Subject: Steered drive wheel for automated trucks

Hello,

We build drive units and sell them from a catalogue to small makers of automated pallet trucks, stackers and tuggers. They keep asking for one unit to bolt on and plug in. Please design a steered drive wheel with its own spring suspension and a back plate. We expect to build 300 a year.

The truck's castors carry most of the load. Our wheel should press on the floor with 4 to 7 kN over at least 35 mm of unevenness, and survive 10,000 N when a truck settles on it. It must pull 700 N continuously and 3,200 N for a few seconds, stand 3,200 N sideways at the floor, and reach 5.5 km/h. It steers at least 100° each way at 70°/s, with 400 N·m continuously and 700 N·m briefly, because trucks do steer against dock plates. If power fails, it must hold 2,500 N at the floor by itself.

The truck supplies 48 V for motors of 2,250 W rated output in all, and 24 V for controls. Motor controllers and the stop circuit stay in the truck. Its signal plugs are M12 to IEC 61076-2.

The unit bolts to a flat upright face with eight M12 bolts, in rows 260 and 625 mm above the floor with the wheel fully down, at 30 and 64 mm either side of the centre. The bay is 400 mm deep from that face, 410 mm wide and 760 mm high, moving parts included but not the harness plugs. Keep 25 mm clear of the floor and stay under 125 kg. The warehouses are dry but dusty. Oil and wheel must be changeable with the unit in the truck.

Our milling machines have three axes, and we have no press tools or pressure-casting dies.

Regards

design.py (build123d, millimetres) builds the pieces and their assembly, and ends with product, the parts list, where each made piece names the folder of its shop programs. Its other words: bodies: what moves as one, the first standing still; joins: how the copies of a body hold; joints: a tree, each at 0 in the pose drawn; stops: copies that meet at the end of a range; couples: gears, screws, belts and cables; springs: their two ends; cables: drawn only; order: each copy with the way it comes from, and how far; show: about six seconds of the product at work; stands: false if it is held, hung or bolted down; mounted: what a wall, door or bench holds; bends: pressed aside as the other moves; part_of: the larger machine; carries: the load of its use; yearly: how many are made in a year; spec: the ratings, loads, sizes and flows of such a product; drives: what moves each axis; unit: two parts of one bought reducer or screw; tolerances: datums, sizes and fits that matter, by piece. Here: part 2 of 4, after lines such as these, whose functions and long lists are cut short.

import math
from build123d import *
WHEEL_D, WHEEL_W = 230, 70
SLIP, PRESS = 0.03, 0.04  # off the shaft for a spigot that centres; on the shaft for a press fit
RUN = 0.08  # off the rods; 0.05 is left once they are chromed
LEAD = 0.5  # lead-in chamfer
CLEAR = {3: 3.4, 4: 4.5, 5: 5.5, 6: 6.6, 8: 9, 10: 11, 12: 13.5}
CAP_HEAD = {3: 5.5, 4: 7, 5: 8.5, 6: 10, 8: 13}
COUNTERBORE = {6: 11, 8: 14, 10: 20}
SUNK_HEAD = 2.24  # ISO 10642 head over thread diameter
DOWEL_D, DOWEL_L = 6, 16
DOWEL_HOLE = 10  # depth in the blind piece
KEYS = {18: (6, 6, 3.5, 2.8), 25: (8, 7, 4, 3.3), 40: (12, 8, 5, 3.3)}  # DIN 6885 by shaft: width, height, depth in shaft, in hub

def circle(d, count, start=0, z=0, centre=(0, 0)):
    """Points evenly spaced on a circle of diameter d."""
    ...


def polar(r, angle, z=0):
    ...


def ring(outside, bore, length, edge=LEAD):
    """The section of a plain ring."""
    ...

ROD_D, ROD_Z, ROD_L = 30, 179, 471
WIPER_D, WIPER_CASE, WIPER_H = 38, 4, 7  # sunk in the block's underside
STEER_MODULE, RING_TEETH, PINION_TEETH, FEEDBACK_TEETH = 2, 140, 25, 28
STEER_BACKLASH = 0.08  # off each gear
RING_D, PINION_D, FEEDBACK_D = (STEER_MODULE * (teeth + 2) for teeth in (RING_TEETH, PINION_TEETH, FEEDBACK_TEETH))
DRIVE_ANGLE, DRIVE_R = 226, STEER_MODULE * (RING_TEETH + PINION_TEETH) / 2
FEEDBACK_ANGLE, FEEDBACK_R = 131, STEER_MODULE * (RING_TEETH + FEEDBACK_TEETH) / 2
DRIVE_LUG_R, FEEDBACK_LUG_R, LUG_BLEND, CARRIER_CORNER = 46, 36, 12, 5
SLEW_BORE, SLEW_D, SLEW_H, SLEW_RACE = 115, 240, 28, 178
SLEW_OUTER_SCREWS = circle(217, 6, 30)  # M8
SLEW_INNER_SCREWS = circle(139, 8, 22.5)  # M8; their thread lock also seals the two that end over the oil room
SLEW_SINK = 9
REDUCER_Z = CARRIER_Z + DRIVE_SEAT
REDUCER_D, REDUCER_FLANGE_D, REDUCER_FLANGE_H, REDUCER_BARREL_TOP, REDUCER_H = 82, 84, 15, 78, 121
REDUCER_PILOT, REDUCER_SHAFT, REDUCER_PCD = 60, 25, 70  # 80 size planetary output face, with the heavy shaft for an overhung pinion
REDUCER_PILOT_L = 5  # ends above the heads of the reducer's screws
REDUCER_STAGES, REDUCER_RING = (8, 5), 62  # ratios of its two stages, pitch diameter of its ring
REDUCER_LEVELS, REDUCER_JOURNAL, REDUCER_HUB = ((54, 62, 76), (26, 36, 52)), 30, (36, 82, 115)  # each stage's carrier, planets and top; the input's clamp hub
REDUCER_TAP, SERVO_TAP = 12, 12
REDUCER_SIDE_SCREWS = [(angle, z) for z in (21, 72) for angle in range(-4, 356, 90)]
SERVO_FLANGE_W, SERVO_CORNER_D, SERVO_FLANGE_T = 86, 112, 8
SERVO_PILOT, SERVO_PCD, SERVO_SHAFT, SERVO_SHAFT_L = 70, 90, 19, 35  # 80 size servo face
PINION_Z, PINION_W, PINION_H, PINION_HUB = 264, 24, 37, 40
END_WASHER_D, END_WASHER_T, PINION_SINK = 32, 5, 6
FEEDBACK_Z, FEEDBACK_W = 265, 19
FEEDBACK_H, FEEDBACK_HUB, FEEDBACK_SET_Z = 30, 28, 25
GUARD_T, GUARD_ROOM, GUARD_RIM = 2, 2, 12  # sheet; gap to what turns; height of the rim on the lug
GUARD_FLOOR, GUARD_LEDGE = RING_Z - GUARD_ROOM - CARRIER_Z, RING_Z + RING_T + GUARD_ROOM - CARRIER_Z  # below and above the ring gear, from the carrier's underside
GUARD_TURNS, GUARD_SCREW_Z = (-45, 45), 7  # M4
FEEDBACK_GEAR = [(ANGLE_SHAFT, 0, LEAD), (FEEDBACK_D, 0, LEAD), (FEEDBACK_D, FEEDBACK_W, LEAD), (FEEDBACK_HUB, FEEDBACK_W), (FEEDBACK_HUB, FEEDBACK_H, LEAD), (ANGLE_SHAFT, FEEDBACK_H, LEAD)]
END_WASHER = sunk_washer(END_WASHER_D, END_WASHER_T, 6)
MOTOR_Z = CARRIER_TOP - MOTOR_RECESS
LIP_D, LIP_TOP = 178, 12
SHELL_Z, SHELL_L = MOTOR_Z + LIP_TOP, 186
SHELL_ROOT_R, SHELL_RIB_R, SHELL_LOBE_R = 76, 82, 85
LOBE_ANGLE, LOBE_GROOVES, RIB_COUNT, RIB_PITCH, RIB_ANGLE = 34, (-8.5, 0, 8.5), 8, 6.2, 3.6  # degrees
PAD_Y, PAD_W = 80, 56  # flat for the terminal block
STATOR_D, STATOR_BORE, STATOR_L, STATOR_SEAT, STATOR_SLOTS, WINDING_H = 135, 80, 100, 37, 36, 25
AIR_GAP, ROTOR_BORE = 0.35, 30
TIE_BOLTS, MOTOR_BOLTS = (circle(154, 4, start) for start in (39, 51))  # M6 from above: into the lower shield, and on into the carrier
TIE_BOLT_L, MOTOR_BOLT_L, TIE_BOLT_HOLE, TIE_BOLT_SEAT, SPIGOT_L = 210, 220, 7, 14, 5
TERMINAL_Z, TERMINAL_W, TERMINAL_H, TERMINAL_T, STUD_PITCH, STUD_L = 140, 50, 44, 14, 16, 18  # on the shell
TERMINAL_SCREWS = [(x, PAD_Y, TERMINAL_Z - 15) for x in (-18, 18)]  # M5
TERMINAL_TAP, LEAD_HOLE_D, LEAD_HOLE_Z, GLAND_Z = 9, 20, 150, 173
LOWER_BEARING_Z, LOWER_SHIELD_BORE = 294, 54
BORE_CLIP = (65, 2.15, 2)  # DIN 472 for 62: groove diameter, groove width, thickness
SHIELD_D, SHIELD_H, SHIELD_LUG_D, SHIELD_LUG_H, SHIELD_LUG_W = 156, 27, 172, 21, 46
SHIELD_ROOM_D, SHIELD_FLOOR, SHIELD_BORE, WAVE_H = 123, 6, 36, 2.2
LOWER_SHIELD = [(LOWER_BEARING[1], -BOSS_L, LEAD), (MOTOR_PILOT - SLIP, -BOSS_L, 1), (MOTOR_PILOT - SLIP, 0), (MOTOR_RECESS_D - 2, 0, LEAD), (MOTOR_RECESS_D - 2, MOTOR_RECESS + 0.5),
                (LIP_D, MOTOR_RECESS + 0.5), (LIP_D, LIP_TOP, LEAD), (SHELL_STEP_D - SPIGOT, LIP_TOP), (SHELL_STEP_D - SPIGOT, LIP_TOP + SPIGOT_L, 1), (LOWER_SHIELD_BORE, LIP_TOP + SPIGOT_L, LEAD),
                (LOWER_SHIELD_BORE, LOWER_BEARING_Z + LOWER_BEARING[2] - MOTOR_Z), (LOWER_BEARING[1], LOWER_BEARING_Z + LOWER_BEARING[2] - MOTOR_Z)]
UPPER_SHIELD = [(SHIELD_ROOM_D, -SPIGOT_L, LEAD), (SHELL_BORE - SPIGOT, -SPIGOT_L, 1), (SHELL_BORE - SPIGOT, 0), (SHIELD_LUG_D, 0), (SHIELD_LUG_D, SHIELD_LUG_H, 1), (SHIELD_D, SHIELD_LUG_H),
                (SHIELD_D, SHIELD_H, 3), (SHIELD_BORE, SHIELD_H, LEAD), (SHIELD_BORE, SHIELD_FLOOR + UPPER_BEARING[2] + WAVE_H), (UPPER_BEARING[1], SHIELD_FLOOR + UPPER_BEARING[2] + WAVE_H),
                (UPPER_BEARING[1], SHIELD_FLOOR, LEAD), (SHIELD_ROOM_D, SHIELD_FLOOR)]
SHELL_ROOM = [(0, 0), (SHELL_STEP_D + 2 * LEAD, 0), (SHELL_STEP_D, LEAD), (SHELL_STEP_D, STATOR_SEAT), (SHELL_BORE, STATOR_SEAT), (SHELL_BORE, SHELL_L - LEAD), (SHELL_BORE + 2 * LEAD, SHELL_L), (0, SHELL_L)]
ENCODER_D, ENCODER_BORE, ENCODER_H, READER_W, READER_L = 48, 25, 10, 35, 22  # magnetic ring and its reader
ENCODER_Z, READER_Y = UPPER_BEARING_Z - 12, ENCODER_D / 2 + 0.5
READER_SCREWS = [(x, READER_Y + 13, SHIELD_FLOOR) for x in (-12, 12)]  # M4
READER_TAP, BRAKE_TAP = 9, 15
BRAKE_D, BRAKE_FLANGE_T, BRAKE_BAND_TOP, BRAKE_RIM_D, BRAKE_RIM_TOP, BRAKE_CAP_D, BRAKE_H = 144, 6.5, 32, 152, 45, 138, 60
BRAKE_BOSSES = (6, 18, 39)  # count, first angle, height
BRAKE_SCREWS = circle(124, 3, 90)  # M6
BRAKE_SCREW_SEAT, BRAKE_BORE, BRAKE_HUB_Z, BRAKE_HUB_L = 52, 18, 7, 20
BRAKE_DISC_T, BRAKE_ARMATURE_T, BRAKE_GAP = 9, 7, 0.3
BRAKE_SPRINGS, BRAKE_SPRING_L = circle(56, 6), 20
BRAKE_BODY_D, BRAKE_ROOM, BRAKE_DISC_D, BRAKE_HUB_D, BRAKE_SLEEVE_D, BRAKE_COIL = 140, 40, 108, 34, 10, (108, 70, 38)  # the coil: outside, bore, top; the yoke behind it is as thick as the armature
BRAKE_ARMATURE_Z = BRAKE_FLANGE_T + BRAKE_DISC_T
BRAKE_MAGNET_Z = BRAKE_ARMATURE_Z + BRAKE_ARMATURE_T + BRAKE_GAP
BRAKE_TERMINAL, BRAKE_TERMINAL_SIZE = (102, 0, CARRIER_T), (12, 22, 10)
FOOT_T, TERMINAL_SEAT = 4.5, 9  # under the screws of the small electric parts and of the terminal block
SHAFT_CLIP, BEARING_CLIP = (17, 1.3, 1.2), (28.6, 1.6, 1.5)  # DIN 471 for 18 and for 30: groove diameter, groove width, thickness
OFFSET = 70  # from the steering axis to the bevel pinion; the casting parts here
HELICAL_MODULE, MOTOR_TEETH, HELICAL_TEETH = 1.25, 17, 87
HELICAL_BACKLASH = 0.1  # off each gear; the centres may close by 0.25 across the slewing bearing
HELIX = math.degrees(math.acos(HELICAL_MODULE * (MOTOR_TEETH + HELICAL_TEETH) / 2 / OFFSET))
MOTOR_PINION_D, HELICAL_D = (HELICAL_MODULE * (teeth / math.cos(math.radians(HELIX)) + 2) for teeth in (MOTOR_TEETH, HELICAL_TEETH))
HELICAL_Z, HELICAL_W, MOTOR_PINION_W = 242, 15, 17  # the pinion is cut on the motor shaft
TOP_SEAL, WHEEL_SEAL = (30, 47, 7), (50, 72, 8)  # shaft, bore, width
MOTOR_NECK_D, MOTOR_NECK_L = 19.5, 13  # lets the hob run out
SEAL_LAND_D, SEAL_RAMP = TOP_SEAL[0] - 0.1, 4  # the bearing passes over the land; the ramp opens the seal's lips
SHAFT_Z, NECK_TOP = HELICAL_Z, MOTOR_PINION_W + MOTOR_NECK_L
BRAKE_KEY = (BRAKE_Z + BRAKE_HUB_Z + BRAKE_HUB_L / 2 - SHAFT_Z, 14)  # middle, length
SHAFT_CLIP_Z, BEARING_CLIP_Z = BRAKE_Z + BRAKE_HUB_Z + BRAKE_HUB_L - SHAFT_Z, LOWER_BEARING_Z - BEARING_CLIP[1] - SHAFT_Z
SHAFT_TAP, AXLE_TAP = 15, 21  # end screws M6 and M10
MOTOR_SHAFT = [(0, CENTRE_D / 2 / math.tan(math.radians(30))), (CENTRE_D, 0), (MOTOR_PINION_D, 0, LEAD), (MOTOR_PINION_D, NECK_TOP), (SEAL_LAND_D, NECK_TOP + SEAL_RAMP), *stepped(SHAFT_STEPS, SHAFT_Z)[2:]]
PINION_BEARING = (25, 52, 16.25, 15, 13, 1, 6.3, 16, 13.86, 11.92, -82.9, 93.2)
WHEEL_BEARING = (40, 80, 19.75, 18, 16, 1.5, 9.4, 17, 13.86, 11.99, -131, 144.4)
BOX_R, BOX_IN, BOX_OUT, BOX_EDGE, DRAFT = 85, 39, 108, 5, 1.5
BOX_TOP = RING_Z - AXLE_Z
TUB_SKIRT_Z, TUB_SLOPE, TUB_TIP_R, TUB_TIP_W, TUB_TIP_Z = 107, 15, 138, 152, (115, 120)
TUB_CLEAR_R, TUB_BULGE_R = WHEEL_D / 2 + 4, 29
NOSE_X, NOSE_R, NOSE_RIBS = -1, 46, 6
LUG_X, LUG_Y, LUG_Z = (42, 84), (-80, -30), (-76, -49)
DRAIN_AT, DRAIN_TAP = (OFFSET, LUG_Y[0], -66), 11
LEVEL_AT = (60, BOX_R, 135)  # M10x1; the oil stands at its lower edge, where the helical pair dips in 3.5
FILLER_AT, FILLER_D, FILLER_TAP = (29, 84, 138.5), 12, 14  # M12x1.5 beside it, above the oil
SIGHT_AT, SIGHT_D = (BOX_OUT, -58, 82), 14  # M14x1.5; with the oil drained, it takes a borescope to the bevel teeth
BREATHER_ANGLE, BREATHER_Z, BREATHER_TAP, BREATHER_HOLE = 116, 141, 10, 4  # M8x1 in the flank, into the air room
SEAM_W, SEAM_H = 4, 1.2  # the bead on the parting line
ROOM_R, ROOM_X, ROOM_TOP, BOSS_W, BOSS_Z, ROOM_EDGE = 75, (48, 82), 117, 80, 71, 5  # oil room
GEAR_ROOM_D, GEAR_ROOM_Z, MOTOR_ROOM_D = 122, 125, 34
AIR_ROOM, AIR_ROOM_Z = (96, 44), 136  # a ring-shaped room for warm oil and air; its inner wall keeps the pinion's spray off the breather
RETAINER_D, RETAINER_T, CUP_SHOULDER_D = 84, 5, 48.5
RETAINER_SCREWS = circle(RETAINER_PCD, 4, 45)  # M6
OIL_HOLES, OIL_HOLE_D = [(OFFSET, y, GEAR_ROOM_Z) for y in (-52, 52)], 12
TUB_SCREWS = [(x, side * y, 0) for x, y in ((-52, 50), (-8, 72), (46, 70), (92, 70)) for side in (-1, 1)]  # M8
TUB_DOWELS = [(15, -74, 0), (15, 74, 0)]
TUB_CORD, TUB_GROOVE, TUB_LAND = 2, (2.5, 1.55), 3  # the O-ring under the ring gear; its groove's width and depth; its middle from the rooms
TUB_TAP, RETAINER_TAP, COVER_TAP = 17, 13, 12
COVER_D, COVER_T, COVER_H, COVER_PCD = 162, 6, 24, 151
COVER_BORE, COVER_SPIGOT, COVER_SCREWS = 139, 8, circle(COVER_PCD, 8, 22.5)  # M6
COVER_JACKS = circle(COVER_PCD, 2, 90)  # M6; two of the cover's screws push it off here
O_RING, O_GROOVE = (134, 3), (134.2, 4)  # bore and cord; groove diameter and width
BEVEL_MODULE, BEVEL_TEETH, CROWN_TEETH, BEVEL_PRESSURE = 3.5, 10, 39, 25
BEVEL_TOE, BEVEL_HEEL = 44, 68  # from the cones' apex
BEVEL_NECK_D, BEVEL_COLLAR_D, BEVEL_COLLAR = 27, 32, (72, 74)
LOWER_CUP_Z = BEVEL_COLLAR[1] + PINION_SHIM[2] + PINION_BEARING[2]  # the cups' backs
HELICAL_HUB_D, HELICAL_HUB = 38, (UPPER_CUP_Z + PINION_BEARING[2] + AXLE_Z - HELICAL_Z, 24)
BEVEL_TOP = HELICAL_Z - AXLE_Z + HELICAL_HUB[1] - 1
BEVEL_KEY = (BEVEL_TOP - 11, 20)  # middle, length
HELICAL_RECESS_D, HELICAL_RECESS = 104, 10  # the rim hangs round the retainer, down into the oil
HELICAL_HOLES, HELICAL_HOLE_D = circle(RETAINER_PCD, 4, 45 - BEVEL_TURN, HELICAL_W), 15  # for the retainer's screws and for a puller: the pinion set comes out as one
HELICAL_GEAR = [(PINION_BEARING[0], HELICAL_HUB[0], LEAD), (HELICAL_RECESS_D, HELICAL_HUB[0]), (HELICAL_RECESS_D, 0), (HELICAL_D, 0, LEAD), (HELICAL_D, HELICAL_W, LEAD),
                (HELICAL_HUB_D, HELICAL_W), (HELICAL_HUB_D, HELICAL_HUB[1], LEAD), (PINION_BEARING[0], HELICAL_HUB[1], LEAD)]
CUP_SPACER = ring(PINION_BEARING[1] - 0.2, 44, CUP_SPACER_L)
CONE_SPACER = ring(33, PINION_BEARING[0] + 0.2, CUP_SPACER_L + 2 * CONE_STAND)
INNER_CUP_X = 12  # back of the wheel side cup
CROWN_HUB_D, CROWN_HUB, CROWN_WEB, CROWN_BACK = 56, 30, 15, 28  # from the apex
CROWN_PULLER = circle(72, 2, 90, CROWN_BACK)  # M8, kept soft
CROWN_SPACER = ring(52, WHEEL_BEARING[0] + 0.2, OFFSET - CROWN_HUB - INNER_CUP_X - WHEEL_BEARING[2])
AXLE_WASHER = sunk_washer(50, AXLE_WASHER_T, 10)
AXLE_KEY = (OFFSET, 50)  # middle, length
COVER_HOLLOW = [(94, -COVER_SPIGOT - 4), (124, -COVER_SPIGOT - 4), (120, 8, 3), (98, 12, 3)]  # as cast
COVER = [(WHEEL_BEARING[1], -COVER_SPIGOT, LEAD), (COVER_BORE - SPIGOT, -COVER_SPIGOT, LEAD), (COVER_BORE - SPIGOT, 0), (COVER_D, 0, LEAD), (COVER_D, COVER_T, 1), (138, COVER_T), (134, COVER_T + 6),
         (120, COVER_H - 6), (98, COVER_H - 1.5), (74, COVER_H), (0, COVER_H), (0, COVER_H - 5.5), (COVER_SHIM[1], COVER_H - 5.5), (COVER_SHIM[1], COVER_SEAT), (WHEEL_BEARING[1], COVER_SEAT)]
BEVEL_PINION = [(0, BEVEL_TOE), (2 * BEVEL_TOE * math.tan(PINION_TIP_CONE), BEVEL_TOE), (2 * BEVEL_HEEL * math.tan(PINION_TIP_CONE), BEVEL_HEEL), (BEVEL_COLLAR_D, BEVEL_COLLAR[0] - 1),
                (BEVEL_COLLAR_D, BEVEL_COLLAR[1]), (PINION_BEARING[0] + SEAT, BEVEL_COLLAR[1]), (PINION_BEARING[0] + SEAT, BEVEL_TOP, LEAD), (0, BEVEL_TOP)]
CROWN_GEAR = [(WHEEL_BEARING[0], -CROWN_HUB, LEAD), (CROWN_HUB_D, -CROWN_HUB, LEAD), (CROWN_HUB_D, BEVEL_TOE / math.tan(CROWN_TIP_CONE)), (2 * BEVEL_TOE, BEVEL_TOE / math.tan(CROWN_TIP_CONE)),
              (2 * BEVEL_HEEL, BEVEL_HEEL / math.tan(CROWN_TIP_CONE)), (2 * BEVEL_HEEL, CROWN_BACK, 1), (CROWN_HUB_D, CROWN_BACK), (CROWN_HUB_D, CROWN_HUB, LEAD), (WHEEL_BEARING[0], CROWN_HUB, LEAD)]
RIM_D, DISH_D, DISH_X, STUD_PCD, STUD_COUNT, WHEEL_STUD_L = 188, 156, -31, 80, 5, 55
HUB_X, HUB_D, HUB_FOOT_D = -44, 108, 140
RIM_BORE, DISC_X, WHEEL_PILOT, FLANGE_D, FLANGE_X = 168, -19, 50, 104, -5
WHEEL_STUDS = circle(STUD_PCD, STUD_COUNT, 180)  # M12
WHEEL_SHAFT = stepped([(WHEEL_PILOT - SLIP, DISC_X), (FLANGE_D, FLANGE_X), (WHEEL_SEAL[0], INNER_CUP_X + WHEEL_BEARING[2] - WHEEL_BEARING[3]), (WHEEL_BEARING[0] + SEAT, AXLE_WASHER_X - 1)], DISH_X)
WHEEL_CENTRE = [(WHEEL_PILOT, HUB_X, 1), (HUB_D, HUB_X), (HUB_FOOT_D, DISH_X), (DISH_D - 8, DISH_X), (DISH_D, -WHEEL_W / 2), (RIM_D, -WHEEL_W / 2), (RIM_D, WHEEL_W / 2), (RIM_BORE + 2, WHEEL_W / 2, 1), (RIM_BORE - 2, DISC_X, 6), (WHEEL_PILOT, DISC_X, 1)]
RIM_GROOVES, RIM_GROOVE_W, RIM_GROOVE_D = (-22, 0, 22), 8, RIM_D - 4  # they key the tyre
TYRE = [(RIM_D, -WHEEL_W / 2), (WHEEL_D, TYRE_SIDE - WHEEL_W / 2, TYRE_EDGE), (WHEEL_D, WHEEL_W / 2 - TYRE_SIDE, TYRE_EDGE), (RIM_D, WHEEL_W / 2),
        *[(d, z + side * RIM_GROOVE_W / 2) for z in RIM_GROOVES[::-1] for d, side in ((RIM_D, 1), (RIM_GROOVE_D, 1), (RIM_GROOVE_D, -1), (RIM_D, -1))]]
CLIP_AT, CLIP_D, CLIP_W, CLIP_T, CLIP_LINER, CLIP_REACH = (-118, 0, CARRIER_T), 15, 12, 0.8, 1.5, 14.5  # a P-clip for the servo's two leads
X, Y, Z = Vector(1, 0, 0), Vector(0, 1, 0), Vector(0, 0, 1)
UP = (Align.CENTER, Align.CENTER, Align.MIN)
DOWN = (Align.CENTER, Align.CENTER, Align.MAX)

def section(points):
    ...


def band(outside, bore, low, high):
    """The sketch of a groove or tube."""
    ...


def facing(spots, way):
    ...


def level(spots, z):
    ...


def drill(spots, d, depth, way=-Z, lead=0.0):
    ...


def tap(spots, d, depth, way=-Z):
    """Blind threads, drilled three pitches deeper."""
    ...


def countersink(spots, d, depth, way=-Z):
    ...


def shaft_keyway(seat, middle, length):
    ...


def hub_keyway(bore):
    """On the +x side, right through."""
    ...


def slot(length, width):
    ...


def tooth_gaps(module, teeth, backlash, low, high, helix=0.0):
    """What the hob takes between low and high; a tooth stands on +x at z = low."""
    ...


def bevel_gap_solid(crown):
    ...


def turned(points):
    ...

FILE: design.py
def make_feedback_gear():
    with BuildPart() as gear:
        revolve(section(FEEDBACK_GEAR), Axis.Z)
        drill([(0, 0, FEEDBACK_SET_Z)], 4, FEEDBACK_HUB, X)
        add(tooth_gaps(STEER_MODULE, FEEDBACK_TEETH, STEER_BACKLASH, -1, FEEDBACK_W + 1), mode=Mode.SUBTRACT)
    return gear.part


def guard_outline(r, reach):
    """Round the gear, with straight sides toward the ring gear's axis."""
    with BuildSketch() as sketch:
        Circle(r)
        Rectangle(reach, 2 * r, align=(Align.MAX, Align.CENTER))
    return sketch.sketch


def mesh_guard(reach, lug):
    """Its origin is on the small gear's axis, at the carrier's underside; the ring gear's axis lies at -x."""
    with BuildPart() as guard:
        extrude(Pos(0, 0, GUARD_FLOOR - GUARD_T) * guard_outline(lug + GUARD_T, reach), amount=GUARD_RIM + GUARD_T - GUARD_FLOOR)
        extrude(Pos(0, 0, GUARD_FLOOR) * guard_outline(lug, reach), amount=GUARD_RIM + GUARD_T - GUARD_FLOOR, mode=Mode.SUBTRACT)
        with Locations((0, 0, -LEAD)):
            Box(reach, 4 * lug, 2 * GUARD_RIM, align=(Align.MAX, Align.CENTER, Align.MIN), mode=Mode.SUBTRACT)
        drill([(-reach, 0, 0)], SLEW_D + 2 * GUARD_ROOM, 2 * GUARD_T - GUARD_FLOOR)
        drill([(-reach, 0, GUARD_LEDGE)], RING_D + 2 * GUARD_ROOM, GUARD_LEDGE - GUARD_FLOOR)
        drill([(-reach, 0, GUARD_FLOOR)], 2 * TUB_TIP_R + 3 * GUARD_ROOM, 2 * GUARD_T)  # more room, as the casting is raw here
        for turn in GUARD_TURNS:
            drill([polar(lug + GUARD_T, turn, GUARD_SCREW_Z)], CLEAR[4], 2 * GUARD_T, -Vector(polar(1, turn)))
    return guard.part


def make_pinion_guard():
    return mesh_guard(DRIVE_R, DRIVE_LUG_R)


def make_feedback_guard():
    return mesh_guard(FEEDBACK_R, FEEDBACK_LUG_R)


def make_end_washer():
    return turned(END_WASHER)


# ================================================================ Traction motor
def shell_outline():
    """Four lobes for the tie bolts with ribs between them; on +y the flat for the terminal block. Corners (x, y, radius)."""
    points = []
    for quarter in range(4):
        lobe = 45 + 90 * quarter
        row = [(SHELL_ROOT_R, lobe - LOBE_ANGLE / 2, 1), (SHELL_LOBE_R, lobe - LOBE_ANGLE / 2, 2)]
        for groove in LOBE_GROOVES:
            row += [(SHELL_LOBE_R, lobe + groove - 1.5, 1), (SHELL_LOBE_R - 1.5, lobe + groove, 1), (SHELL_LOBE_R, lobe + groove + 1.5, 1)]
        row += [(SHELL_LOBE_R, lobe + LOBE_ANGLE / 2, 2), (SHELL_ROOT_R, lobe + LOBE_ANGLE / 2, 1)]
        for k in range(RIB_COUNT if quarter else 0):
            rib = lobe + 45 + (k - (RIB_COUNT - 1) / 2) * RIB_PITCH
            row += [(SHELL_ROOT_R, rib - RIB_ANGLE / 2, 1), (SHELL_RIB_R, rib - RIB_ANGLE / 2 + 0.3, 1.5), (SHELL_RIB_R, rib + RIB_ANGLE / 2 - 0.3, 1.5), (SHELL_ROOT_R, rib + RIB_ANGLE / 2, 1)]
        points += [(*polar(r, angle)[:2], radius) for r, angle, radius in row]
        if not quarter:
            foot = math.sqrt(SHELL_ROOT_R**2 - PAD_W**2 / 4)
            points += [(PAD_W / 2, foot, 1), (PAD_W / 2, PAD_Y, 2), (-PAD_W / 2, PAD_Y, 2), (-PAD_W / 2, foot, 1)]
    return points


def rounded(points):
    """A face from corners (x, y, radius)."""
    arcs = []
    for k, (x, y, radius) in enumerate(points):
        here = Vector(x, y)
        back, on = ((Vector(*points[j % len(points)][:2]) - here).normalized() for j in (k - 1, k + 1))
        half = math.radians(back.get_angle(on)) / 2
        leg, rise = radius / math.tan(half), radius / math.sin(half) - radius
        arcs.append((here + back * leg, here + (back + on).normalized() * rise, here + on * leg))
    return Face(Wire([edge for k, arc in enumerate(arcs) for edge in (Edge.make_line(arcs[k - 1][2], arc[0]), Edge.make_three_point_arc(*arc))]))


def make_motor_shell():
    with BuildPart() as shell:
        extrude(rounded(shell_outline()), amount=SHELL_L, dir=Z)
        revolve(section(SHELL_ROOM), Axis.Z, mode=Mode.SUBTRACT)
        drill(TIE_BOLTS + MOTOR_BOLTS, TIE_BOLT_HOLE, SHELL_L, Z)
        tap(TERMINAL_SCREWS, 5, TERMINAL_TAP, -Y)
        for d, z in ((LEAD_HOLE_D, LEAD_HOLE_Z), (12, GLAND_Z)):
            drill([(0, PAD_Y, z)], d, PAD_Y / 2, -Y)
    return shell.part


def make_lower_shield():
    with BuildPart() as shield:
        revolve(section(LOWER_SHIELD), Axis.Z)
        revolve(band(BORE_CLIP[0], 0, LOWER_BEARING_Z - MOTOR_Z - BORE_CLIP[1], LOWER_BEARING_Z - MOTOR_Z), Axis.Z, mode=Mode.SUBTRACT)
        drill(TIE_BOLTS, 6, LIP_TOP, Z)
        drill(MOTOR_BOLTS, TIE_BOLT_HOLE, LIP_TOP, Z)
    return shield.part


def shield_outline():
    """Round, with a lug for each pair of bolts."""
    with BuildSketch() as sketch:
        Rectangle(2 * SHIELD_LUG_D, SHIELD_LUG_W, rotation=45)
        Rectangle(2 * SHIELD_LUG_D, SHIELD_LUG_W, rotation=-45)
        Circle(SHIELD_LUG_D / 2 + 1, mode=Mode.INTERSECT)
        Circle(SHIELD_D / 2 + 0.5)
        fillet([v for v in sketch.vertices() if abs(math.hypot(v.X, v.Y) - SHIELD_D / 2 - 0.5) < 0.01 and abs(v.Y) > 1], 7)
    return sketch.sketch


def make_upper_shield():
    with BuildPart() as shield:
        revolve(section(UPPER_SHIELD), Axis.Z)
        extrude(shield_outline(), amount=2 * SHIELD_H, both=True, mode=Mode.INTERSECT)
        drill(TIE_BOLTS + MOTOR_BOLTS, TIE_BOLT_HOLE, SHIELD_H, Z)
        drill(level(TIE_BOLTS + MOTOR_BOLTS, TIE_BOLT_SEAT), COUNTERBORE[6], SHIELD_H, Z)
        tap(level(BRAKE_SCREWS, SHIELD_H), 6, BRAKE_TAP)
        tap(READER_SCREWS, 4, READER_TAP, Z)
    return shield.part


def make_motor_shaft():
    with BuildPart() as shaft:
        revolve(section(MOTOR_SHAFT), Axis.Z)
        revolve(band(2 * BRAKE_BORE, SHAFT_CLIP[0], SHAFT_CLIP_Z, SHAFT_CLIP_Z + SHAFT_CLIP[1]), Axis.Z, mode=Mode.SUBTRACT)
        revolve(band(2 * SEAL_LAND_D, BEARING_CLIP[0], BEARING_CLIP_Z, BEARING_CLIP_Z + BEARING_CLIP[1]), Axis.Z, mode=Mode.SUBTRACT)
        revolve(band(2 * MOTOR_PINION_D, MOTOR_NECK_D, MOTOR_PINION_W, NECK_TOP), Axis.Z, mode=Mode.SUBTRACT)
        shaft_keyway(BRAKE_BORE, *BRAKE_KEY)
        add(tooth_gaps(HELICAL_MODULE, MOTOR_TEETH, HELICAL_BACKLASH, 0, MOTOR_PINION_W + 1, HELIX), mode=Mode.SUBTRACT)
    return shaft.part


# ================================================================ Gearbox
def drafted(size, x):
    """A size at the parting, less the draft as far as x."""
    return size - abs(x - OFFSET) * math.tan(math.radians(DRAFT))


def u_wire(x, r, top):
    a, b, c, d = (Vector(x, y, z) for y, z in ((r, top), (r, 0), (-r, 0), (-r, top)))
    return Wire([Edge.make_line(a, b), Edge.make_three_point_arc(b, (x, 0, -r), c), Edge.make_line(c, d), Edge.make_line(d, a)])


def box_body(top):
    """The upright body with its round bottom."""
    with BuildPart() as body:
        add(Solid.make_loft([u_wire(x, drafted(BOX_R, x) + SEAM_H * (x == OFFSET), top + 10) for x in (BOX_IN, OFFSET - SEAM_W / 2, OFFSET, OFFSET + SEAM_W / 2, BOX_OUT)], ruled=True))
        ends = body.faces().sort_by(Axis.X)
        fillet([e for face in (ends[0], ends[-1]) for e in face.edges() if e.center().Z < top], BOX_EDGE)
    return body.part


def box_tub(top):
    """The shelf over the wheel, which holds the motor pinion; its underside rises away from the body and clears the tyre."""
    nose, low = drafted(BOX_R, 0) * math.cos(math.radians(DRAFT)), TUB_SKIRT_Z
    with BuildPart() as tub:
        with BuildSketch(Plane.XY.offset(low)):
            Circle(nose)
            Polygon(polar(nose, 90 + DRAFT)[:2], polar(nose, 270 - DRAFT)[:2], (OFFSET, -BOX_R), (OFFSET, BOX_R), align=None)
        extrude(amount=top + 10 - low)
        with BuildSketch(Plane.XZ):
            Polygon((BOX_IN, low), (-BOX_R, low + (BOX_IN + BOX_R) * math.tan(math.radians(TUB_SLOPE))), (-BOX_R, low), align=None)
        extrude(amount=2 * BOX_R, both=True, mode=Mode.SUBTRACT)
        with BuildSketch(Plane.XY.offset(low)):
            Circle(TUB_BULGE_R)
            Polygon((0, TUB_BULGE_R), (0, -TUB_BULGE_R), (BOX_IN, -TUB_BULGE_R - 2), (BOX_IN, TUB_BULGE_R + 2), align=None)
        extrude(amount=top - low)
        with Locations(Plane((BOX_IN + 1, 0, 0), z_dir=-X)):
            Cone(TUB_CLEAR_R, TUB_CLEAR_R + 2 * BOX_R * math.tan(math.radians(DRAFT)), 2 * BOX_R, align=UP, mode=Mode.SUBTRACT)
    return tub.part


def box_tip(top):
    """The shelf on the outer side, which holds the helical gear."""
    with BuildPart() as tip:
        with BuildSketch() as plan:
            Polygon((OFFSET, -TUB_TIP_W / 2), (TUB_TIP_R + 1, -drafted(TUB_TIP_W / 2, TUB_TIP_R)), (TUB_TIP_R + 1, drafted(TUB_TIP_W / 2, TUB_TIP_R)), (OFFSET, TUB_TIP_W / 2), align=None)
            Circle(TUB_TIP_R, mode=Mode.INTERSECT)
            fillet([v for v in plan.vertices() if v.X > BOX_OUT and abs(v.Y) > 1], BOX_EDGE)
        extrude(amount=top + 10)
        with BuildSketch(Plane.XZ):
            Polygon((0, 0), (TUB_TIP_R + 1, 0), (TUB_TIP_R + 1, TUB_TIP_Z[1]), (BOX_OUT - 1, TUB_TIP_Z[0]), (0, TUB_TIP_Z[0]), align=None)
        extrude(amount=TUB_TIP_W, both=True, mode=Mode.SUBTRACT)
    return tip.part


def box_nose():
    """The ribbed boss that reaches into the wheel."""
    with BuildPart() as nose:
        revolve(section([(0, NOSE_X), (2 * NOSE_R, NOSE_X), (2 * NOSE_R + 8, BOX_IN - 8), (2 * NOSE_R + 24, BOX_IN), (2 * NOSE_R + 24, BOX_IN + 1), (0, BOX_IN + 1)]), Axis.Z)
        rib = Solid.make_loft([Wire.make_polygon([(0, -w, z), (r, -w, z), (r, w, z), (0, w, z)]) for z, r, w in ((NOSE_X + 8, NOSE_R - 2, 3), (BOX_IN + 1, ROOM_R, 4.5))], ruled=True)
        with PolarLocations(0, NOSE_RIBS):
            add(rib)
    return Plane.YZ * nose.part


def box_lug():
    """The square corner that carries the drain plug."""
    with BuildPart() as lug:
        for x in (LUG_X[0], OFFSET, LUG_X[1]):
            with BuildSketch(Plane.YZ.offset(x)):
                with Locations((sum(LUG_Y) / 2, sum(LUG_Z) / 2)):
                    RectangleRounded(*(2 * drafted((high - low) / 2, x) for low, high in (LUG_Y, LUG_Z)), 4)
        loft(ruled=True)
        ends = lug.faces().sort_by(Axis.X)
        fillet(ends[0].edges() + ends[-1].edges(), 2.5)
    return lug.part


def box_skin(top=BOX_TOP):
    """The casting's outside."""
    with BuildPart() as skin:
        add([box_body(top), box_tub(top), box_tip(top), box_nose(), box_lug()])
        split(bisect_by=Plane.XY.offset(top), keep=Keep.BOTTOM)
    return skin.part


def box_room():
    """The oil room, with an ear each side of the bevel pinion's boss."""
    with BuildPart() as room:
        with BuildSketch(Plane.YZ.offset(ROOM_X[0])) as sketch:
            Circle(ROOM_R)
            Rectangle(2 * ROOM_R, ROOM_TOP, align=(Align.CENTER, Align.MIN))
            with Locations((0, BOSS_Z)):
                Rectangle(BOSS_W, ROOM_TOP, align=(Align.CENTER, Align.MIN), mode=Mode.SUBTRACT)
            fillet([v for v in sketch.vertices() if v.Y > BOSS_Z - 1], 2 * ROOM_EDGE)
        extrude(amount=ROOM_X[1] - ROOM_X[0])
        fillet(room.edges().filter_by(Plane.YZ), ROOM_EDGE)
    return room.part


def tub_seal_outline(grow=0.0):
    """Round the air room and the helical gear's room."""
    small, large = (d / 2 + TUB_LAND + grow for d in (AIR_ROOM[0], GEAR_ROOM_D))
    touch = 90 + math.degrees(math.asin((large - small) / OFFSET))
    a, b, c, d = (Vector(x, 0) + polar(r, side * touch) for x, r, side in ((0, small, 1), (OFFSET, large, 1), (OFFSET, large, -1), (0, small, -1)))
    return Wire([Edge.make_line(a, b), Edge.make_three_point_arc(b, (OFFSET + large, 0), c), Edge.make_line(c, d), Edge.make_three_point_arc(d, (-small, 0), a)])


BOX_COVER_SCREWS = [(BOX_OUT, y, z) for z, y, _ in COVER_SCREWS]
BOX_RETAINER_SCREWS = [(OFFSET + x, y, GEAR_ROOM_Z) for x, y, _ in RETAINER_SCREWS]
OIL_PORTS = [(DRAIN_AT, Y, 60), (LEVEL_AT, -Y, 32)]  # mouth, way, depth
BREATHER_AT, BREATHER_WAY = polar(drafted(BOX_R, 0), BREATHER_ANGLE, BREATHER_Z), -Vector(polar(1, BREATHER_ANGLE))
PORT_DEEP = 44  # the filler and the breather, from the flank


def make_gearbox_housing():
    with BuildPart() as housing:
        add(box_skin())
        add(box_room(), mode=Mode.SUBTRACT)
        drill([(BOX_OUT, 0, 0)], COVER_BORE, BOX_OUT - ROOM_X[1] + ROOM_EDGE, -X, 1)
        drill([(ROOM_X[1], 0, 0)], WHEEL_BEARING[1], ROOM_X[1] - INNER_CUP_X, -X)
        drill([(NOSE_X, 0, 0)], WHEEL_SEAL[1], BOX_IN, X, 1)
        tap(BOX_COVER_SCREWS, 6, COVER_TAP, -X)
        drill([(OFFSET, 0, GEAR_ROOM_Z)], GEAR_ROOM_D, BOX_TOP, Z)
        drill([(0, 0, GEAR_ROOM_Z)], MOTOR_ROOM_D, BOX_TOP, Z)
        revolve(band(*AIR_ROOM, AIR_ROOM_Z, BOX_TOP), Axis.Z, mode=Mode.SUBTRACT)
        drill([(OFFSET, 0, GEAR_ROOM_Z)], PINION_BEARING[1], GEAR_ROOM_Z - LOWER_CUP_Z + PINION_BEARING[4], lead=LEAD)
        drill([(OFFSET, 0, GEAR_ROOM_Z)], CUP_SHOULDER_D, GEAR_ROOM_Z - BEVEL_TOE + 1)
        drill(OIL_HOLES, OIL_HOLE_D, GEAR_ROOM_Z - BOSS_Z - 30)
        tap(BOX_RETAINER_SCREWS, 6, RETAINER_TAP)
        drill(level(TUB_SCREWS[:2], BOX_TOP), 8, TUB_TAP + 2)  # through the shelf
        tap(level(TUB_SCREWS[2:], BOX_TOP), 8, TUB_TAP)
        drill(level(TUB_DOWELS, BOX_TOP), DOWEL_D, DOWEL_HOLE)
        for spot, way, depth in OIL_PORTS:
            drill([spot], 10, DRAIN_TAP, way)
            drill([spot], 9, depth, way)
        drill([SIGHT_AT], SIGHT_D, BOX_OUT - OFFSET, -X)
        drill([FILLER_AT], FILLER_D, FILLER_TAP, -Y)
        drill([FILLER_AT], FILLER_D - 1.5, PORT_DEEP, -Y)
        drill([BREATHER_AT], 8, BREATHER_TAP, BREATHER_WAY)
        drill([BREATHER_AT], 7, BREATHER_TAP + 3, BREATHER_WAY)
        drill([BREATHER_AT], BREATHER_HOLE, PORT_DEEP, BREATHER_WAY)
        width, deep = TUB_GROOVE
        extrude(Pos(0, 0, BOX_TOP) * Face(tub_seal_outline(width / 2), [tub_seal_outline(-width / 2)]), amount=deep, dir=-Z, mode=Mode.SUBTRACT)
    return housing.part


def make_gearbox_cover():
    with BuildPart() as cover:
        revolve(section(COVER), Axis.Z)
        revolve(band(COVER_D, O_GROOVE[0], (-COVER_SPIGOT - O_GROOVE[1]) / 2, (O_GROOVE[1] - COVER_SPIGOT) / 2), Axis.Z, mode=Mode.SUBTRACT)
        revolve(section(COVER_HOLLOW), Axis.Z, mode=Mode.SUBTRACT)
        drill(COVER_SCREWS, CLEAR[6], COVER_T, Z)
        drill(COVER_JACKS, 6, COVER_T, Z)
    return cover.part


def make_bevel_pinion():
    with BuildPart() as pinion:
        revolve(section(BEVEL_PINION), Axis.Z)
        revolve(band(2 * BEVEL_COLLAR_D, BEVEL_NECK_D, BEVEL_HEEL, BEVEL_COLLAR[0]), Axis.Z, mode=Mode.SUBTRACT)
        gap = bevel_gap_solid(False)
        with PolarLocations(0, BEVEL_TEETH):
            add(gap, mode=Mode.SUBTRACT)
        shaft_keyway(PINION_BEARING[0], *BEVEL_KEY)
        tap([(0, 0, BEVEL_TOP)], 6, SHAFT_TAP)
    return pinion.part


def make_crown_gear():
    with BuildPart() as crown:
        revolve(section(CROWN_GEAR), Axis.Z)
        revolve(band(2 * BEVEL_TOE, CROWN_HUB_D, 0, CROWN_WEB), Axis.Z, mode=Mode.SUBTRACT)
        gap = bevel_gap_solid(True)
        with PolarLocations(0, CROWN_TEETH):
            add(gap, mode=Mode.SUBTRACT)
        hub_keyway(WHEEL_BEARING[0])
        drill(CROWN_PULLER, 8, CROWN_BACK - CROWN_WEB)
    return crown.part


def make_helical_gear():
    with BuildPart() as gear:
        revolve(section(HELICAL_GEAR), Axis.Z)
        revolve(band(HELICAL_RECESS_D, HELICAL_HUB_D, 0, HELICAL_RECESS), Axis.Z, mode=Mode.SUBTRACT)
        drill(HELICAL_HOLES, HELICAL_HOLE_D, HELICAL_W)
        hub_keyway(PINION_BEARING[0])
        add(tooth_gaps(HELICAL_MODULE, HELICAL_TEETH, HELICAL_BACKLASH, 0, HELICAL_W + 1, -HELIX), mode=Mode.SUBTRACT)
    return gear.part


def make_bearing_retainer():
    with BuildPart() as retainer:
        revolve(band(RETAINER_D, CUP_SHOULDER_D, 0, RETAINER_T), Axis.Z)
        countersink(level(RETAINER_SCREWS, RETAINER_T), 6, RETAINER_T)
    return retainer.part


def make_cup_spacer():
    return turned(CUP_SPACER)


def make_cone_spacer():
    return turned(CONE_SPACER)


def make_crown_spacer():
    return turned(CROWN_SPACER)


def make_axle_washer():
    return turned(AXLE_WASHER)


# ================================================================ Wheel
def make_wheel_shaft():
    with BuildPart() as shaft:
        revolve(section(WHEEL_SHAFT), Axis.Z)
        drill(WHEEL_STUDS, 12, FLANGE_X - DISH_X, Z)
        shaft_keyway(WHEEL_BEARING[0], AXLE_KEY[0] - DISH_X, AXLE_KEY[1])
        tap([(0, 0, WHEEL_SHAFT[-1][1])], 10, AXLE_TAP)
    return shaft.part


def rim_blank():
    with BuildPart() as blank:
        revolve(section(WHEEL_CENTRE), Axis.Z)
        for z in RIM_GROOVES:
            revolve(band(WHEEL_D, RIM_GROOVE_D, z - RIM_GROOVE_W / 2, z + RIM_GROOVE_W / 2), Axis.Z, mode=Mode.SUBTRACT)
    return blank.part


def make_wheel_centre():
    with BuildPart() as centre:
        add(rim_blank())
        drill(level(WHEEL_STUDS, HUB_X), CLEAR[12], DISC_X - HUB_X, Z)
    return centre.part


def make_tyre():
    return turned(TYRE)


# ================================================================ Standard parts
HEX_KEY = {3: 2.5, 4: 3, 5: 4, 6: 5, 8: 6}


def hexagon(across, z=0):
    with BuildSketch(Plane.XY.offset(z)) as sketch:
        RegularPolygon(across / 2, 6, major_radius=False)
    return sketch.sketch


def socket_screw(d, length, head, key):
    """A shank under the section of its head, whose last corner lies on the axis."""
    with BuildPart() as screw:
        revolve(section([(0, -length), (d, -length, min(0.6, 0.12 * d)), *head]), Axis.Z)
        extrude(hexagon(key, head[-1][1]), amount=-0.5 * d, mode=Mode.SUBTRACT)
    return screw.part


def make_cap_screw(d, length):  # ISO 4762
    return socket_screw(d, length, [(d, 0), (CAP_HEAD[d], 0), (CAP_HEAD[d], d, 0.1 * d), (0, d)], HEX_KEY[d])


def make_sunk_screw(d, length):  # ISO 10642
    return socket_screw(d, length, [(d, (1 - SUNK_HEAD) * d / 2), (SUNK_HEAD * d, 0), (0, 0)], {6: 4, 10: 6}[d])


def make_button_screw(d, length):  # ISO 7380
    head = [(1, 0), (1.75, 0), (1.75, 0.08), (1.59, 0.22), (1.23, 0.4), (0.8, 0.55), (0, 0.55)]
    return socket_screw(d, length, [(d * across, d * high) for across, high in head], {6: 4, 10: 6}[d])


def make_hexagon_bolt(d, length, across, height):  # ISO 4017
    with BuildPart() as bolt:
        revolve(section([(0, 0), (1.16 * across, 0, 0.06 * across), (1.16 * across, height, 0.06 * across), (0, height)]), Axis.Z)
        extrude(hexagon(across), amount=height, mode=Mode.INTERSECT)
        revolve(section([(0, -length), (d, -length, 0.6), (d, 0), (0, 0)]), Axis.Z)
    return bolt.part


def make_set_screw(d, length):  # ISO 4026
    return socket_screw(d, length, [(d, 0), (0, 0)], d / 2)


def make_pin(d, low, high):  # dowel or stud
    return turned([(0, low), (d, low, 0.6), (d, high, 0.6), (0, high)])


def make_nut(d, across, height):
    edge = min(0.08 * across, 0.3 * height)
    with BuildPart() as nut:
        revolve(section([(d, 0), (1.16 * across, 0, edge), (1.16 * across, height, edge), (d, height)]), Axis.Z)
        extrude(hexagon(across), amount=height, mode=Mode.INTERSECT)
    return nut.part


def make_washer(outside, bore, thick):
    return turned(ring(outside, bore, thick, 0.1))


def make_key(seat, length):  # DIN 6885 A
    width, height, _, _ = KEYS[seat]
    with BuildPart() as key:
        extrude(slot(length, width), amount=height)
        chamfer(key.edges().filter_by(Plane.XY), 0.3)
    return key.part


def make_bearing_ring(bearing, inner):
    bore, outside, width = bearing
    race = bore + 0.32 * (outside - bore)
    d, edge = (race - 0.04, bore) if inner else (race + 0.04, outside)
    return turned([(d, 0), (d, 0.35 * width), (d - 2, width / 2), (d, 0.65 * width), (d, width), (edge, width, 0.3), (edge, 0, 0.3)])


def make_taper_cup(bearing):
    _, outside, _, _, width, corner, _, _, angle, _, apex, _ = bearing
    slope = math.tan(math.radians(angle))
    return turned([(0.08 - 2 * apex * slope, 0), (outside, 0, corner / 2), (outside, width), (0.08 + 2 * (width - apex) * slope, width)])


def make_taper_cone(bearing):
    bore, outside, total, width, _, corner, roller, count, angle, lean, apex, reach = bearing
    taper = math.radians(angle - lean)
    low, high, long = total - 0.87 * width, total - 0.19 * width, 0.68 * width
    small, large = (2 * (z - apex) * math.tan(math.radians(lean) - taper) + 0.1 for z in (low, high))
    cage, flare = (bore + outside) / 2 + 0.4 * roller, 0.82 * width * math.tan(math.radians(lean))
    ends = [(cage - flare, low - 0.07 * width), (cage + flare, high + 0.07 * width)]
    with BuildPart() as cone:
        revolve(section(ends + [(d - 0.24 * roller, z) for d, z in ends[::-1]]), Axis.Z)
        with Locations(*[Rot(0, 0, 360 * k / count) * Pos(0, 0, apex) * Rot(0, lean, 0) * Pos(0, 0, reach) for k in range(count)]):
            Cone((reach - long / 2) * math.tan(taper), (reach + long / 2) * math.tan(taper), long)
        revolve(section([(bore, total - width), (small + 0.24 * roller, total - width), (small + 0.24 * roller, low), (small, low), (large, high),
                         (large + 0.7 * roller, high), (large + 0.7 * roller, total), (bore, total, corner / 2)]), Axis.Z)
    return cone.part

def make_shaft_seal(seal):  # the air side lies on z = 0
    shaft, outside, width = seal
    case = [(0.93, 0), (1, 0.1), (1, 0.9), (0.93, 1), (0.76, 1), (0.72, 0.95), (0.72, 0.28)]
    lip = [(0.3, 0.28), (0.25, 0.42), (0.3, 0.56), (0.3, 0.76), (0.36, 0.8), (0.36, 0.88), (0.3, 0.95), (0.23, 0.95), (0, 0.72), (0.205, 0.28), (0, 0.1), (0, 0.04), (0.22, 0)]
    return turned([(shaft + a * (outside - shaft), b * width) for a, b in case] + [(shaft + 2 * a * width, b * width) for a, b in lip])


def make_bush(bush):  # ISO 3547
    bore, outside, length = bush
    return turned(ring(outside, bore, length, 0.35))


def make_rod_wiper():  # its lip points down
    lip = ROD_D - RUN
    return turned([(lip, 0), (lip + 2, 0), (WIPER_D - 3, WIPER_H - WIPER_CASE), (WIPER_D + PRESS, WIPER_H - WIPER_CASE), (WIPER_D + PRESS, WIPER_H, 0.3), (lip + 1.5, WIPER_H), (lip + 1.5, WIPER_H - WIPER_CASE), (lip, 0.8)])


def make_clip_band():  # P-clip: the bundle runs along y, the screw stands on +x
    loop, bend, upper = CLIP_D / 2 + CLIP_LINER + CLIP_T / 2, 2, 1.5 * CLIP_T
    middle, end = loop + CLIP_T / 2, CLIP_REACH + CLIP_W / 2
    fall = math.degrees(math.asin((middle - upper - bend) / (loop + bend)))
    heel = polar(loop + bend, fall)[0]
    with BuildPart() as clip:
        with BuildLine(Plane.XZ) as path:
            Line((end, CLIP_T / 2), (0, CLIP_T / 2))
            CenterArc((0, middle), loop, -90, -270 - fall)
            CenterArc((heel, upper + bend), bend, 180 - fall, 90 + fall)
            Line((heel, upper), (end, upper))
        with BuildSketch(Plane((end, 0, CLIP_T / 2), x_dir=Y, z_dir=-X)):
            Rectangle(CLIP_W, CLIP_T - 0.02)
        sweep(path=path.line)
        drill([(CLIP_REACH, 0, 0)], CLEAR[5], 2 * CLIP_T, Z)
    return clip.part


def make_clip_liner():
    return turned(ring(CLIP_D + 2 * CLIP_LINER, CLIP_D, CLIP_W + 2, 0.3))


def make_o_ring():
    with BuildPart() as o_ring:
        Torus((O_GROOVE[0] + O_RING[1]) / 2 - 0.1, O_RING[1] / 2)
    return o_ring.part


def make_tub_o_ring():  # as it lies in its groove
    path = tub_seal_outline()
    with BuildPart() as o_ring:
        with BuildSketch(Plane(path @ 0, z_dir=path % 0)):
            Circle(TUB_CORD / 2)
        sweep(path=path)
    return o_ring.part


def make_circlip(groove, thick, wide, lug, gap):
    """Wide and lug are measured from the groove's floor, outward on a shaft and (negative) inward in a bore."""
    floor, eyes = groove / 2, [(side * (gap / 2 + 2.2), -math.sqrt((groove / 2 + 0.6 * lug) ** 2 - (gap / 2 + 2.2) ** 2)) for side in (-1, 1)]
    with BuildPart() as clip:
        with BuildSketch():
            Circle(floor + max(lug, 0))
            Circle(floor + min(lug, 0), mode=Mode.SUBTRACT)
            Rectangle(gap + 9, groove, align=(Align.CENTER, Align.MAX), mode=Mode.INTERSECT)
            add(Face(Wire.make_circle(floor + max(wide, 0)), [Wire.make_circle(floor + min(wide, 0))]))
            Rectangle(gap, groove, align=(Align.CENTER, Align.MAX), mode=Mode.SUBTRACT)
            with Locations(*eyes):
                Circle(1, mode=Mode.SUBTRACT)
        extrude(amount=thick)
    return clip.part


def make_wave_washer():
    sheet, turns = 0.6, range(0, 360, 10)
    edges = [Edge.make_spline([polar(d / 2, a, (WAVE_H - sheet) / 2 * (1 + math.cos(math.radians(3 * a)))) for a in turns], periodic=True) for d in (39.2, 46.6)]
    with BuildPart() as washer:
        extrude(Face.make_surface_from_curves(*edges), amount=sheet, dir=Z)
    return washer.part


def make_inspection_plug():  # DIN 910 M14x1.5
    with BuildPart() as plug:
        revolve(section([(0, -12), (SIGHT_D, -12, 1), (SIGHT_D, -2.25), (11.6, -2.25), (11.6, 0), (19, 0), (19, 3, 0.5), (0, 3)]), Axis.Z)
        extrude(hexagon(13, 3), amount=6)
    return plug.part


def make_breather():  # M8x1 taper
    with BuildPart() as breather:
        revolve(section([(0, -7), (8, -7, 0.6), (8, 1), (10, 1), (10, 13, 1), (0, 13)]), Axis.Z)
        extrude(hexagon(11, 1), amount=6)
        drill([(0, 0, -7)], BREATHER_HOLE, 18, Z)
        drill([(0, -5, 9.5)], 1.5, 10, Y)
    return breather.part


def make_taper_plug(d, length):  # DIN 906
    return socket_screw(d, length, [(d, 0, 0.6), (0, 0)], d / 2)


def make_gland():  # M12x1.5
    with BuildPart() as gland:
        revolve(section([(6.5, -8), (12, -8), (12, 5.5), (16.8, 5.5), (16.8, 16), (15.9, 17), (12, 22), (6.5, 22)]), Axis.Z)
        extrude(hexagon(15), amount=3.5)
        drill([(0, 0, 0)], 6.5, 4, Z)
    return gland.part


# ================================================================ Bought units
def make_slewing_ring(inner):
    race = SLEW_RACE + (-0.06 if inner else 0.06)
    track = [(race - 0.5 if inner else race + 0.5, 0), (race, SLEW_H / 2 - 8), (race + 16, SLEW_H / 2), (race, SLEW_H / 2 + 8), (race - 0.5 if inner else race + 0.5, SLEW_H)]
    edge = SLEW_BORE if inner else SLEW_D - SLIP
    with BuildPart() as slew:
        revolve(section([*track, (edge, SLEW_H, 1), (edge, 0, 1)]), Axis.Z)
        drill(SLEW_INNER_SCREWS if inner else SLEW_OUTER_SCREWS, CLEAR[8] if inner else 8, SLEW_H, Z)
        if inner:
            drill(level(SLEW_INNER_SCREWS, SLEW_H), COUNTERBORE[8], SLEW_SINK)
    return slew.part


def stator_slots():
    with BuildSketch() as sketch:
        with PolarLocations(STATOR_BORE / 2 + 9, STATOR_SLOTS):
            Trapezoid(6, 15, 86, rotation=90)
    return sketch.sketch


def make_stator_stack():
    with BuildPart() as stack:
        revolve(section(ring(STATOR_D, STATOR_BORE, STATOR_L)), Axis.Z)
        extrude(stator_slots(), amount=STATOR_L, mode=Mode.SUBTRACT)
    return stack.part


def make_stator_windings():
    with BuildPart() as windings:
        extrude(Pos(0, 0, -1) * stator_slots(), amount=STATOR_L + 2)
        for foot, top in ((-1, -WINDING_H), (STATOR_L + 1, STATOR_L + WINDING_H)):
            revolve(section([(STATOR_BORE + 2, foot), (STATOR_D - 13, foot, 3), (STATOR_D - 13, top, 6), (STATOR_BORE + 6, top, 6)]), Axis.Z)
    return windings.part


CAGE_BARS, CAGE_BAR_D, CAGE_RING = circle(STATOR_BORE - 10, 28), 5, 12


def make_rotor_stack():
    with BuildPart() as stack:
        revolve(section(ring(STATOR_BORE - 2 * AIR_GAP, ROTOR_BORE, STATOR_L)), Axis.Z)
        drill(CAGE_BARS, CAGE_BAR_D, STATOR_L, Z)
    return stack.part


def make_rotor_cage():
    with BuildPart() as cage:
        with Locations(*CAGE_BARS):
            Cylinder(CAGE_BAR_D / 2, STATOR_L, align=UP)
        for low in (-CAGE_RING, STATOR_L):
            revolve(band(STATOR_BORE - 3, STATOR_BORE - 28, low, low + CAGE_RING), Axis.Z)
    return cage.part


def make_encoder_reader():  # hangs under the upper shield
    with BuildPart() as reader:
        with Locations((0, READER_Y, 0)):
            Box(READER_W, READER_L, FOOT_T, align=(Align.CENTER, Align.MIN, Align.MAX))
            Box(READER_W - 20, READER_L, ENCODER_H + 1, align=(Align.CENTER, Align.MIN, Align.MAX))
        drill(level(READER_SCREWS, 0), CLEAR[4], FOOT_T)
    return reader.part


def make_brake_flange():
    with BuildPart() as flange:
        revolve(section(ring(BRAKE_D, BRAKE_ROOM, BRAKE_FLANGE_T)), Axis.Z)
        drill(BRAKE_SCREWS, CLEAR[6], BRAKE_FLANGE_T, Z)
    return flange.part


def make_brake_disc():
    with BuildPart() as disc:
        revolve(band(BRAKE_HUB_D, BRAKE_BORE, BRAKE_HUB_Z, BRAKE_HUB_Z + BRAKE_HUB_L), Axis.Z)
        revolve(band(BRAKE_DISC_D, BRAKE_HUB_D - 2, BRAKE_FLANGE_T, BRAKE_ARMATURE_Z), Axis.Z)
        hub_keyway(BRAKE_BORE)
    return disc.part


def make_brake_armature():
    with BuildPart() as armature:
        revolve(band(BRAKE_BODY_D - 1, BRAKE_ROOM, BRAKE_ARMATURE_Z, BRAKE_ARMATURE_Z + BRAKE_ARMATURE_T), Axis.Z)
        drill(BRAKE_SCREWS, BRAKE_SLEEVE_D + 0.1, BRAKE_H, Z)
    return armature.part


def make_brake_magnet():
    count, first, height = BRAKE_BOSSES
    with BuildPart() as magnet:
        revolve(section([(BRAKE_ROOM, BRAKE_MAGNET_Z), (BRAKE_BODY_D, BRAKE_MAGNET_Z), (BRAKE_BODY_D, BRAKE_BAND_TOP), (BRAKE_RIM_D, BRAKE_BAND_TOP, 1), (BRAKE_RIM_D, BRAKE_RIM_TOP, 1), (BRAKE_ROOM, BRAKE_RIM_TOP)]), Axis.Z)
        revolve(band(*BRAKE_COIL[:2], 0, BRAKE_COIL[2]), Axis.Z, mode=Mode.SUBTRACT)
        with Locations(*level(BRAKE_SCREWS, BRAKE_FLANGE_T)):
            Cylinder(BRAKE_SLEEVE_D / 2, BRAKE_MAGNET_Z - BRAKE_FLANGE_T, align=UP)
        drill(BRAKE_SCREWS, CLEAR[6], BRAKE_H, Z)
        drill(BRAKE_SPRINGS, 8.2, BRAKE_MAGNET_Z - BRAKE_GAP + BRAKE_SPRING_L, Z)
        for k in range(count):
            way = Vector(polar(1, first + 360 * k / count))
            with Locations(Plane(way * (BRAKE_RIM_D / 2 - 1) + Z * height, z_dir=way)):
                Cylinder(5.5, 5, align=UP)
            drill([way * (BRAKE_RIM_D / 2 + 4) + Z * height], 6.2, 8, -way)
    return magnet.part


def make_brake_coil():
    return turned([(d, BRAKE_MAGNET_Z + 0.5 + z) for d, z, _ in ring(*BRAKE_COIL[:2], BRAKE_COIL[2] - BRAKE_MAGNET_Z - 0.5)])


def make_brake_spring():
    return turned(ring(8, 5, BRAKE_SPRING_L, 0.3))


def make_brake_band():
    ribs = [(BRAKE_D + 2 * (k % 4 in (1, 2)), BRAKE_FLANGE_T + (BRAKE_BAND_TOP - BRAKE_FLANGE_T) * k / 15) for k in range(16)]
    return turned([(BRAKE_BODY_D, BRAKE_FLANGE_T), *ribs, (BRAKE_BODY_D, BRAKE_BAND_TOP)])


def make_brake_cap():
    with BuildPart() as cap:
        revolve(section([(BRAKE_ROOM, BRAKE_RIM_TOP), (BRAKE_CAP_D, BRAKE_RIM_TOP), (BRAKE_CAP_D, BRAKE_H, 1), (BRAKE_ROOM, BRAKE_H, LEAD)]), Axis.Z)
        drill(BRAKE_SCREWS, CLEAR[6], BRAKE_H, Z)
        drill(level(BRAKE_SCREWS, BRAKE_SCREW_SEAT), COUNTERBORE[6], BRAKE_H, Z)
    return cap.part


def make_dust_plug():
    return turned([(0, 1.5), (BRAKE_ROOM + 5, 1.5, 1), (BRAKE_ROOM + 5, 0), (BRAKE_ROOM + PRESS, 0), (BRAKE_ROOM + PRESS, -9, 1), (BRAKE_ROOM - 4, -9), (BRAKE_ROOM - 4, 0), (0, 0)])


TERMINAL_STUDS = [(k * STUD_PITCH, PAD_Y + TERMINAL_T, LEAD_HOLE_Z) for k in (-1, 0, 1)]  # M6


def make_terminal_block():  # in the motor shell's coordinates
    with BuildPart() as block:
        with BuildSketch(Plane.XZ.offset(-PAD_Y)):
            with Locations((0, TERMINAL_Z)):
                RectangleRounded(TERMINAL_W, TERMINAL_H, 3)
        extrude(amount=-TERMINAL_T)
        with Locations(*[(side * STUD_PITCH / 2, PAD_Y + TERMINAL_T, LEAD_HOLE_Z) for side in (-1, 1)]):
            Box(2, STUD_L, STUD_PITCH, align=(Align.CENTER, Align.MIN, Align.CENTER))
        extrude(Plane((0, PAD_Y, LEAD_HOLE_Z), x_dir=X, z_dir=Y) * slot(TERMINAL_W - 4, LEAD_HOLE_D), amount=TERMINAL_T / 2, mode=Mode.SUBTRACT)
        drill(TERMINAL_STUDS, 6, TERMINAL_T, -Y)
        drill(TERMINAL_SCREWS, CLEAR[5], TERMINAL_T, Y)
        drill([(x, y + TERMINAL_SEAT, z) for x, y, z in TERMINAL_SCREWS], CAP_HEAD[5] + 1, TERMINAL_T, Y)
    return block.part


def make_terminal_studs():  # with their nuts
    with BuildPart() as studs:
        for place in facing(TERMINAL_STUDS, Y):
            add(place * turned([(0, -TERMINAL_T / 2 - 2), (10, -TERMINAL_T / 2 - 2), (10, -TERMINAL_T / 2), (6, -TERMINAL_T / 2), (6, STUD_L, 0.6), (0, STUD_L)]))
            for z in (0, 8):
                extrude(place * hexagon(10, z), amount=5)
    return studs.part


def make_brake_terminal():
    with BuildPart() as terminal:
        Box(*BRAKE_TERMINAL_SIZE, align=UP)
        fillet(terminal.edges().filter_by(Axis.Y).group_by(Axis.Z)[-1], 3)
        drill([(0, 0, 0)], CLEAR[4], FOOT_T, Z)
        drill([(0, 0, FOOT_T)], CAP_HEAD[4] + 1, BRAKE_TERMINAL_SIZE[2], Z)
    return terminal.part


def square_flange(z):
    with BuildSketch(Plane.XY.offset(z)) as sketch:
        Rectangle(SERVO_FLANGE_W, SERVO_FLANGE_W)
        Circle(SERVO_CORNER_D / 2, mode=Mode.INTERSECT)
    return sketch.sketch


REDUCER_HOLES, SERVO_SCREWS = circle(REDUCER_PCD, 4), circle(SERVO_PCD, 4, 45)
REDUCER_END, REDUCER_SHOULDER = PINION_Z + PINION_SINK + 1 - REDUCER_Z, PINION_Z + PINION_H - REDUCER_Z
REDUCER_SUNS = [REDUCER_RING / (ratio - 1) for ratio in REDUCER_STAGES]


def make_reducer_flange():
    top = REDUCER_LEVELS[1][0] - 0.05
    with BuildPart() as flange:
        revolve(section([(REDUCER_JOURNAL + 0.06, -REDUCER_PILOT_L), (REDUCER_PILOT - SLIP, -REDUCER_PILOT_L, LEAD), (REDUCER_PILOT - SLIP, 0), (REDUCER_FLANGE_D, 0, LEAD), (REDUCER_FLANGE_D, REDUCER_FLANGE_H, LEAD),
                         (REDUCER_RING, REDUCER_FLANGE_H), (REDUCER_RING, top), (REDUCER_JOURNAL + 0.06, top)]), Axis.Z)
        drill(REDUCER_HOLES, 6, REDUCER_TAP, Z)
    return flange.part


def side_screw_places():
    return [Plane(polar(REDUCER_D / 2, angle, z), z_dir=polar(1, angle)).location for angle, z in REDUCER_SIDE_SCREWS]


def make_reducer_side_screw():
    return socket_screw(4, 8, [(4, -2.3), (8, -0.3), (0, -0.3)], 2.5)


def make_reducer_barrel():
    with BuildPart() as barrel:
        revolve(band(REDUCER_D, REDUCER_RING, REDUCER_FLANGE_H, REDUCER_BARREL_TOP), Axis.Z)
        with Locations(*side_screw_places()):
            Cylinder(2, 8, align=DOWN, mode=Mode.SUBTRACT)
            Cone(2, 4.3, 2.3, align=DOWN, mode=Mode.SUBTRACT)
    return barrel.part
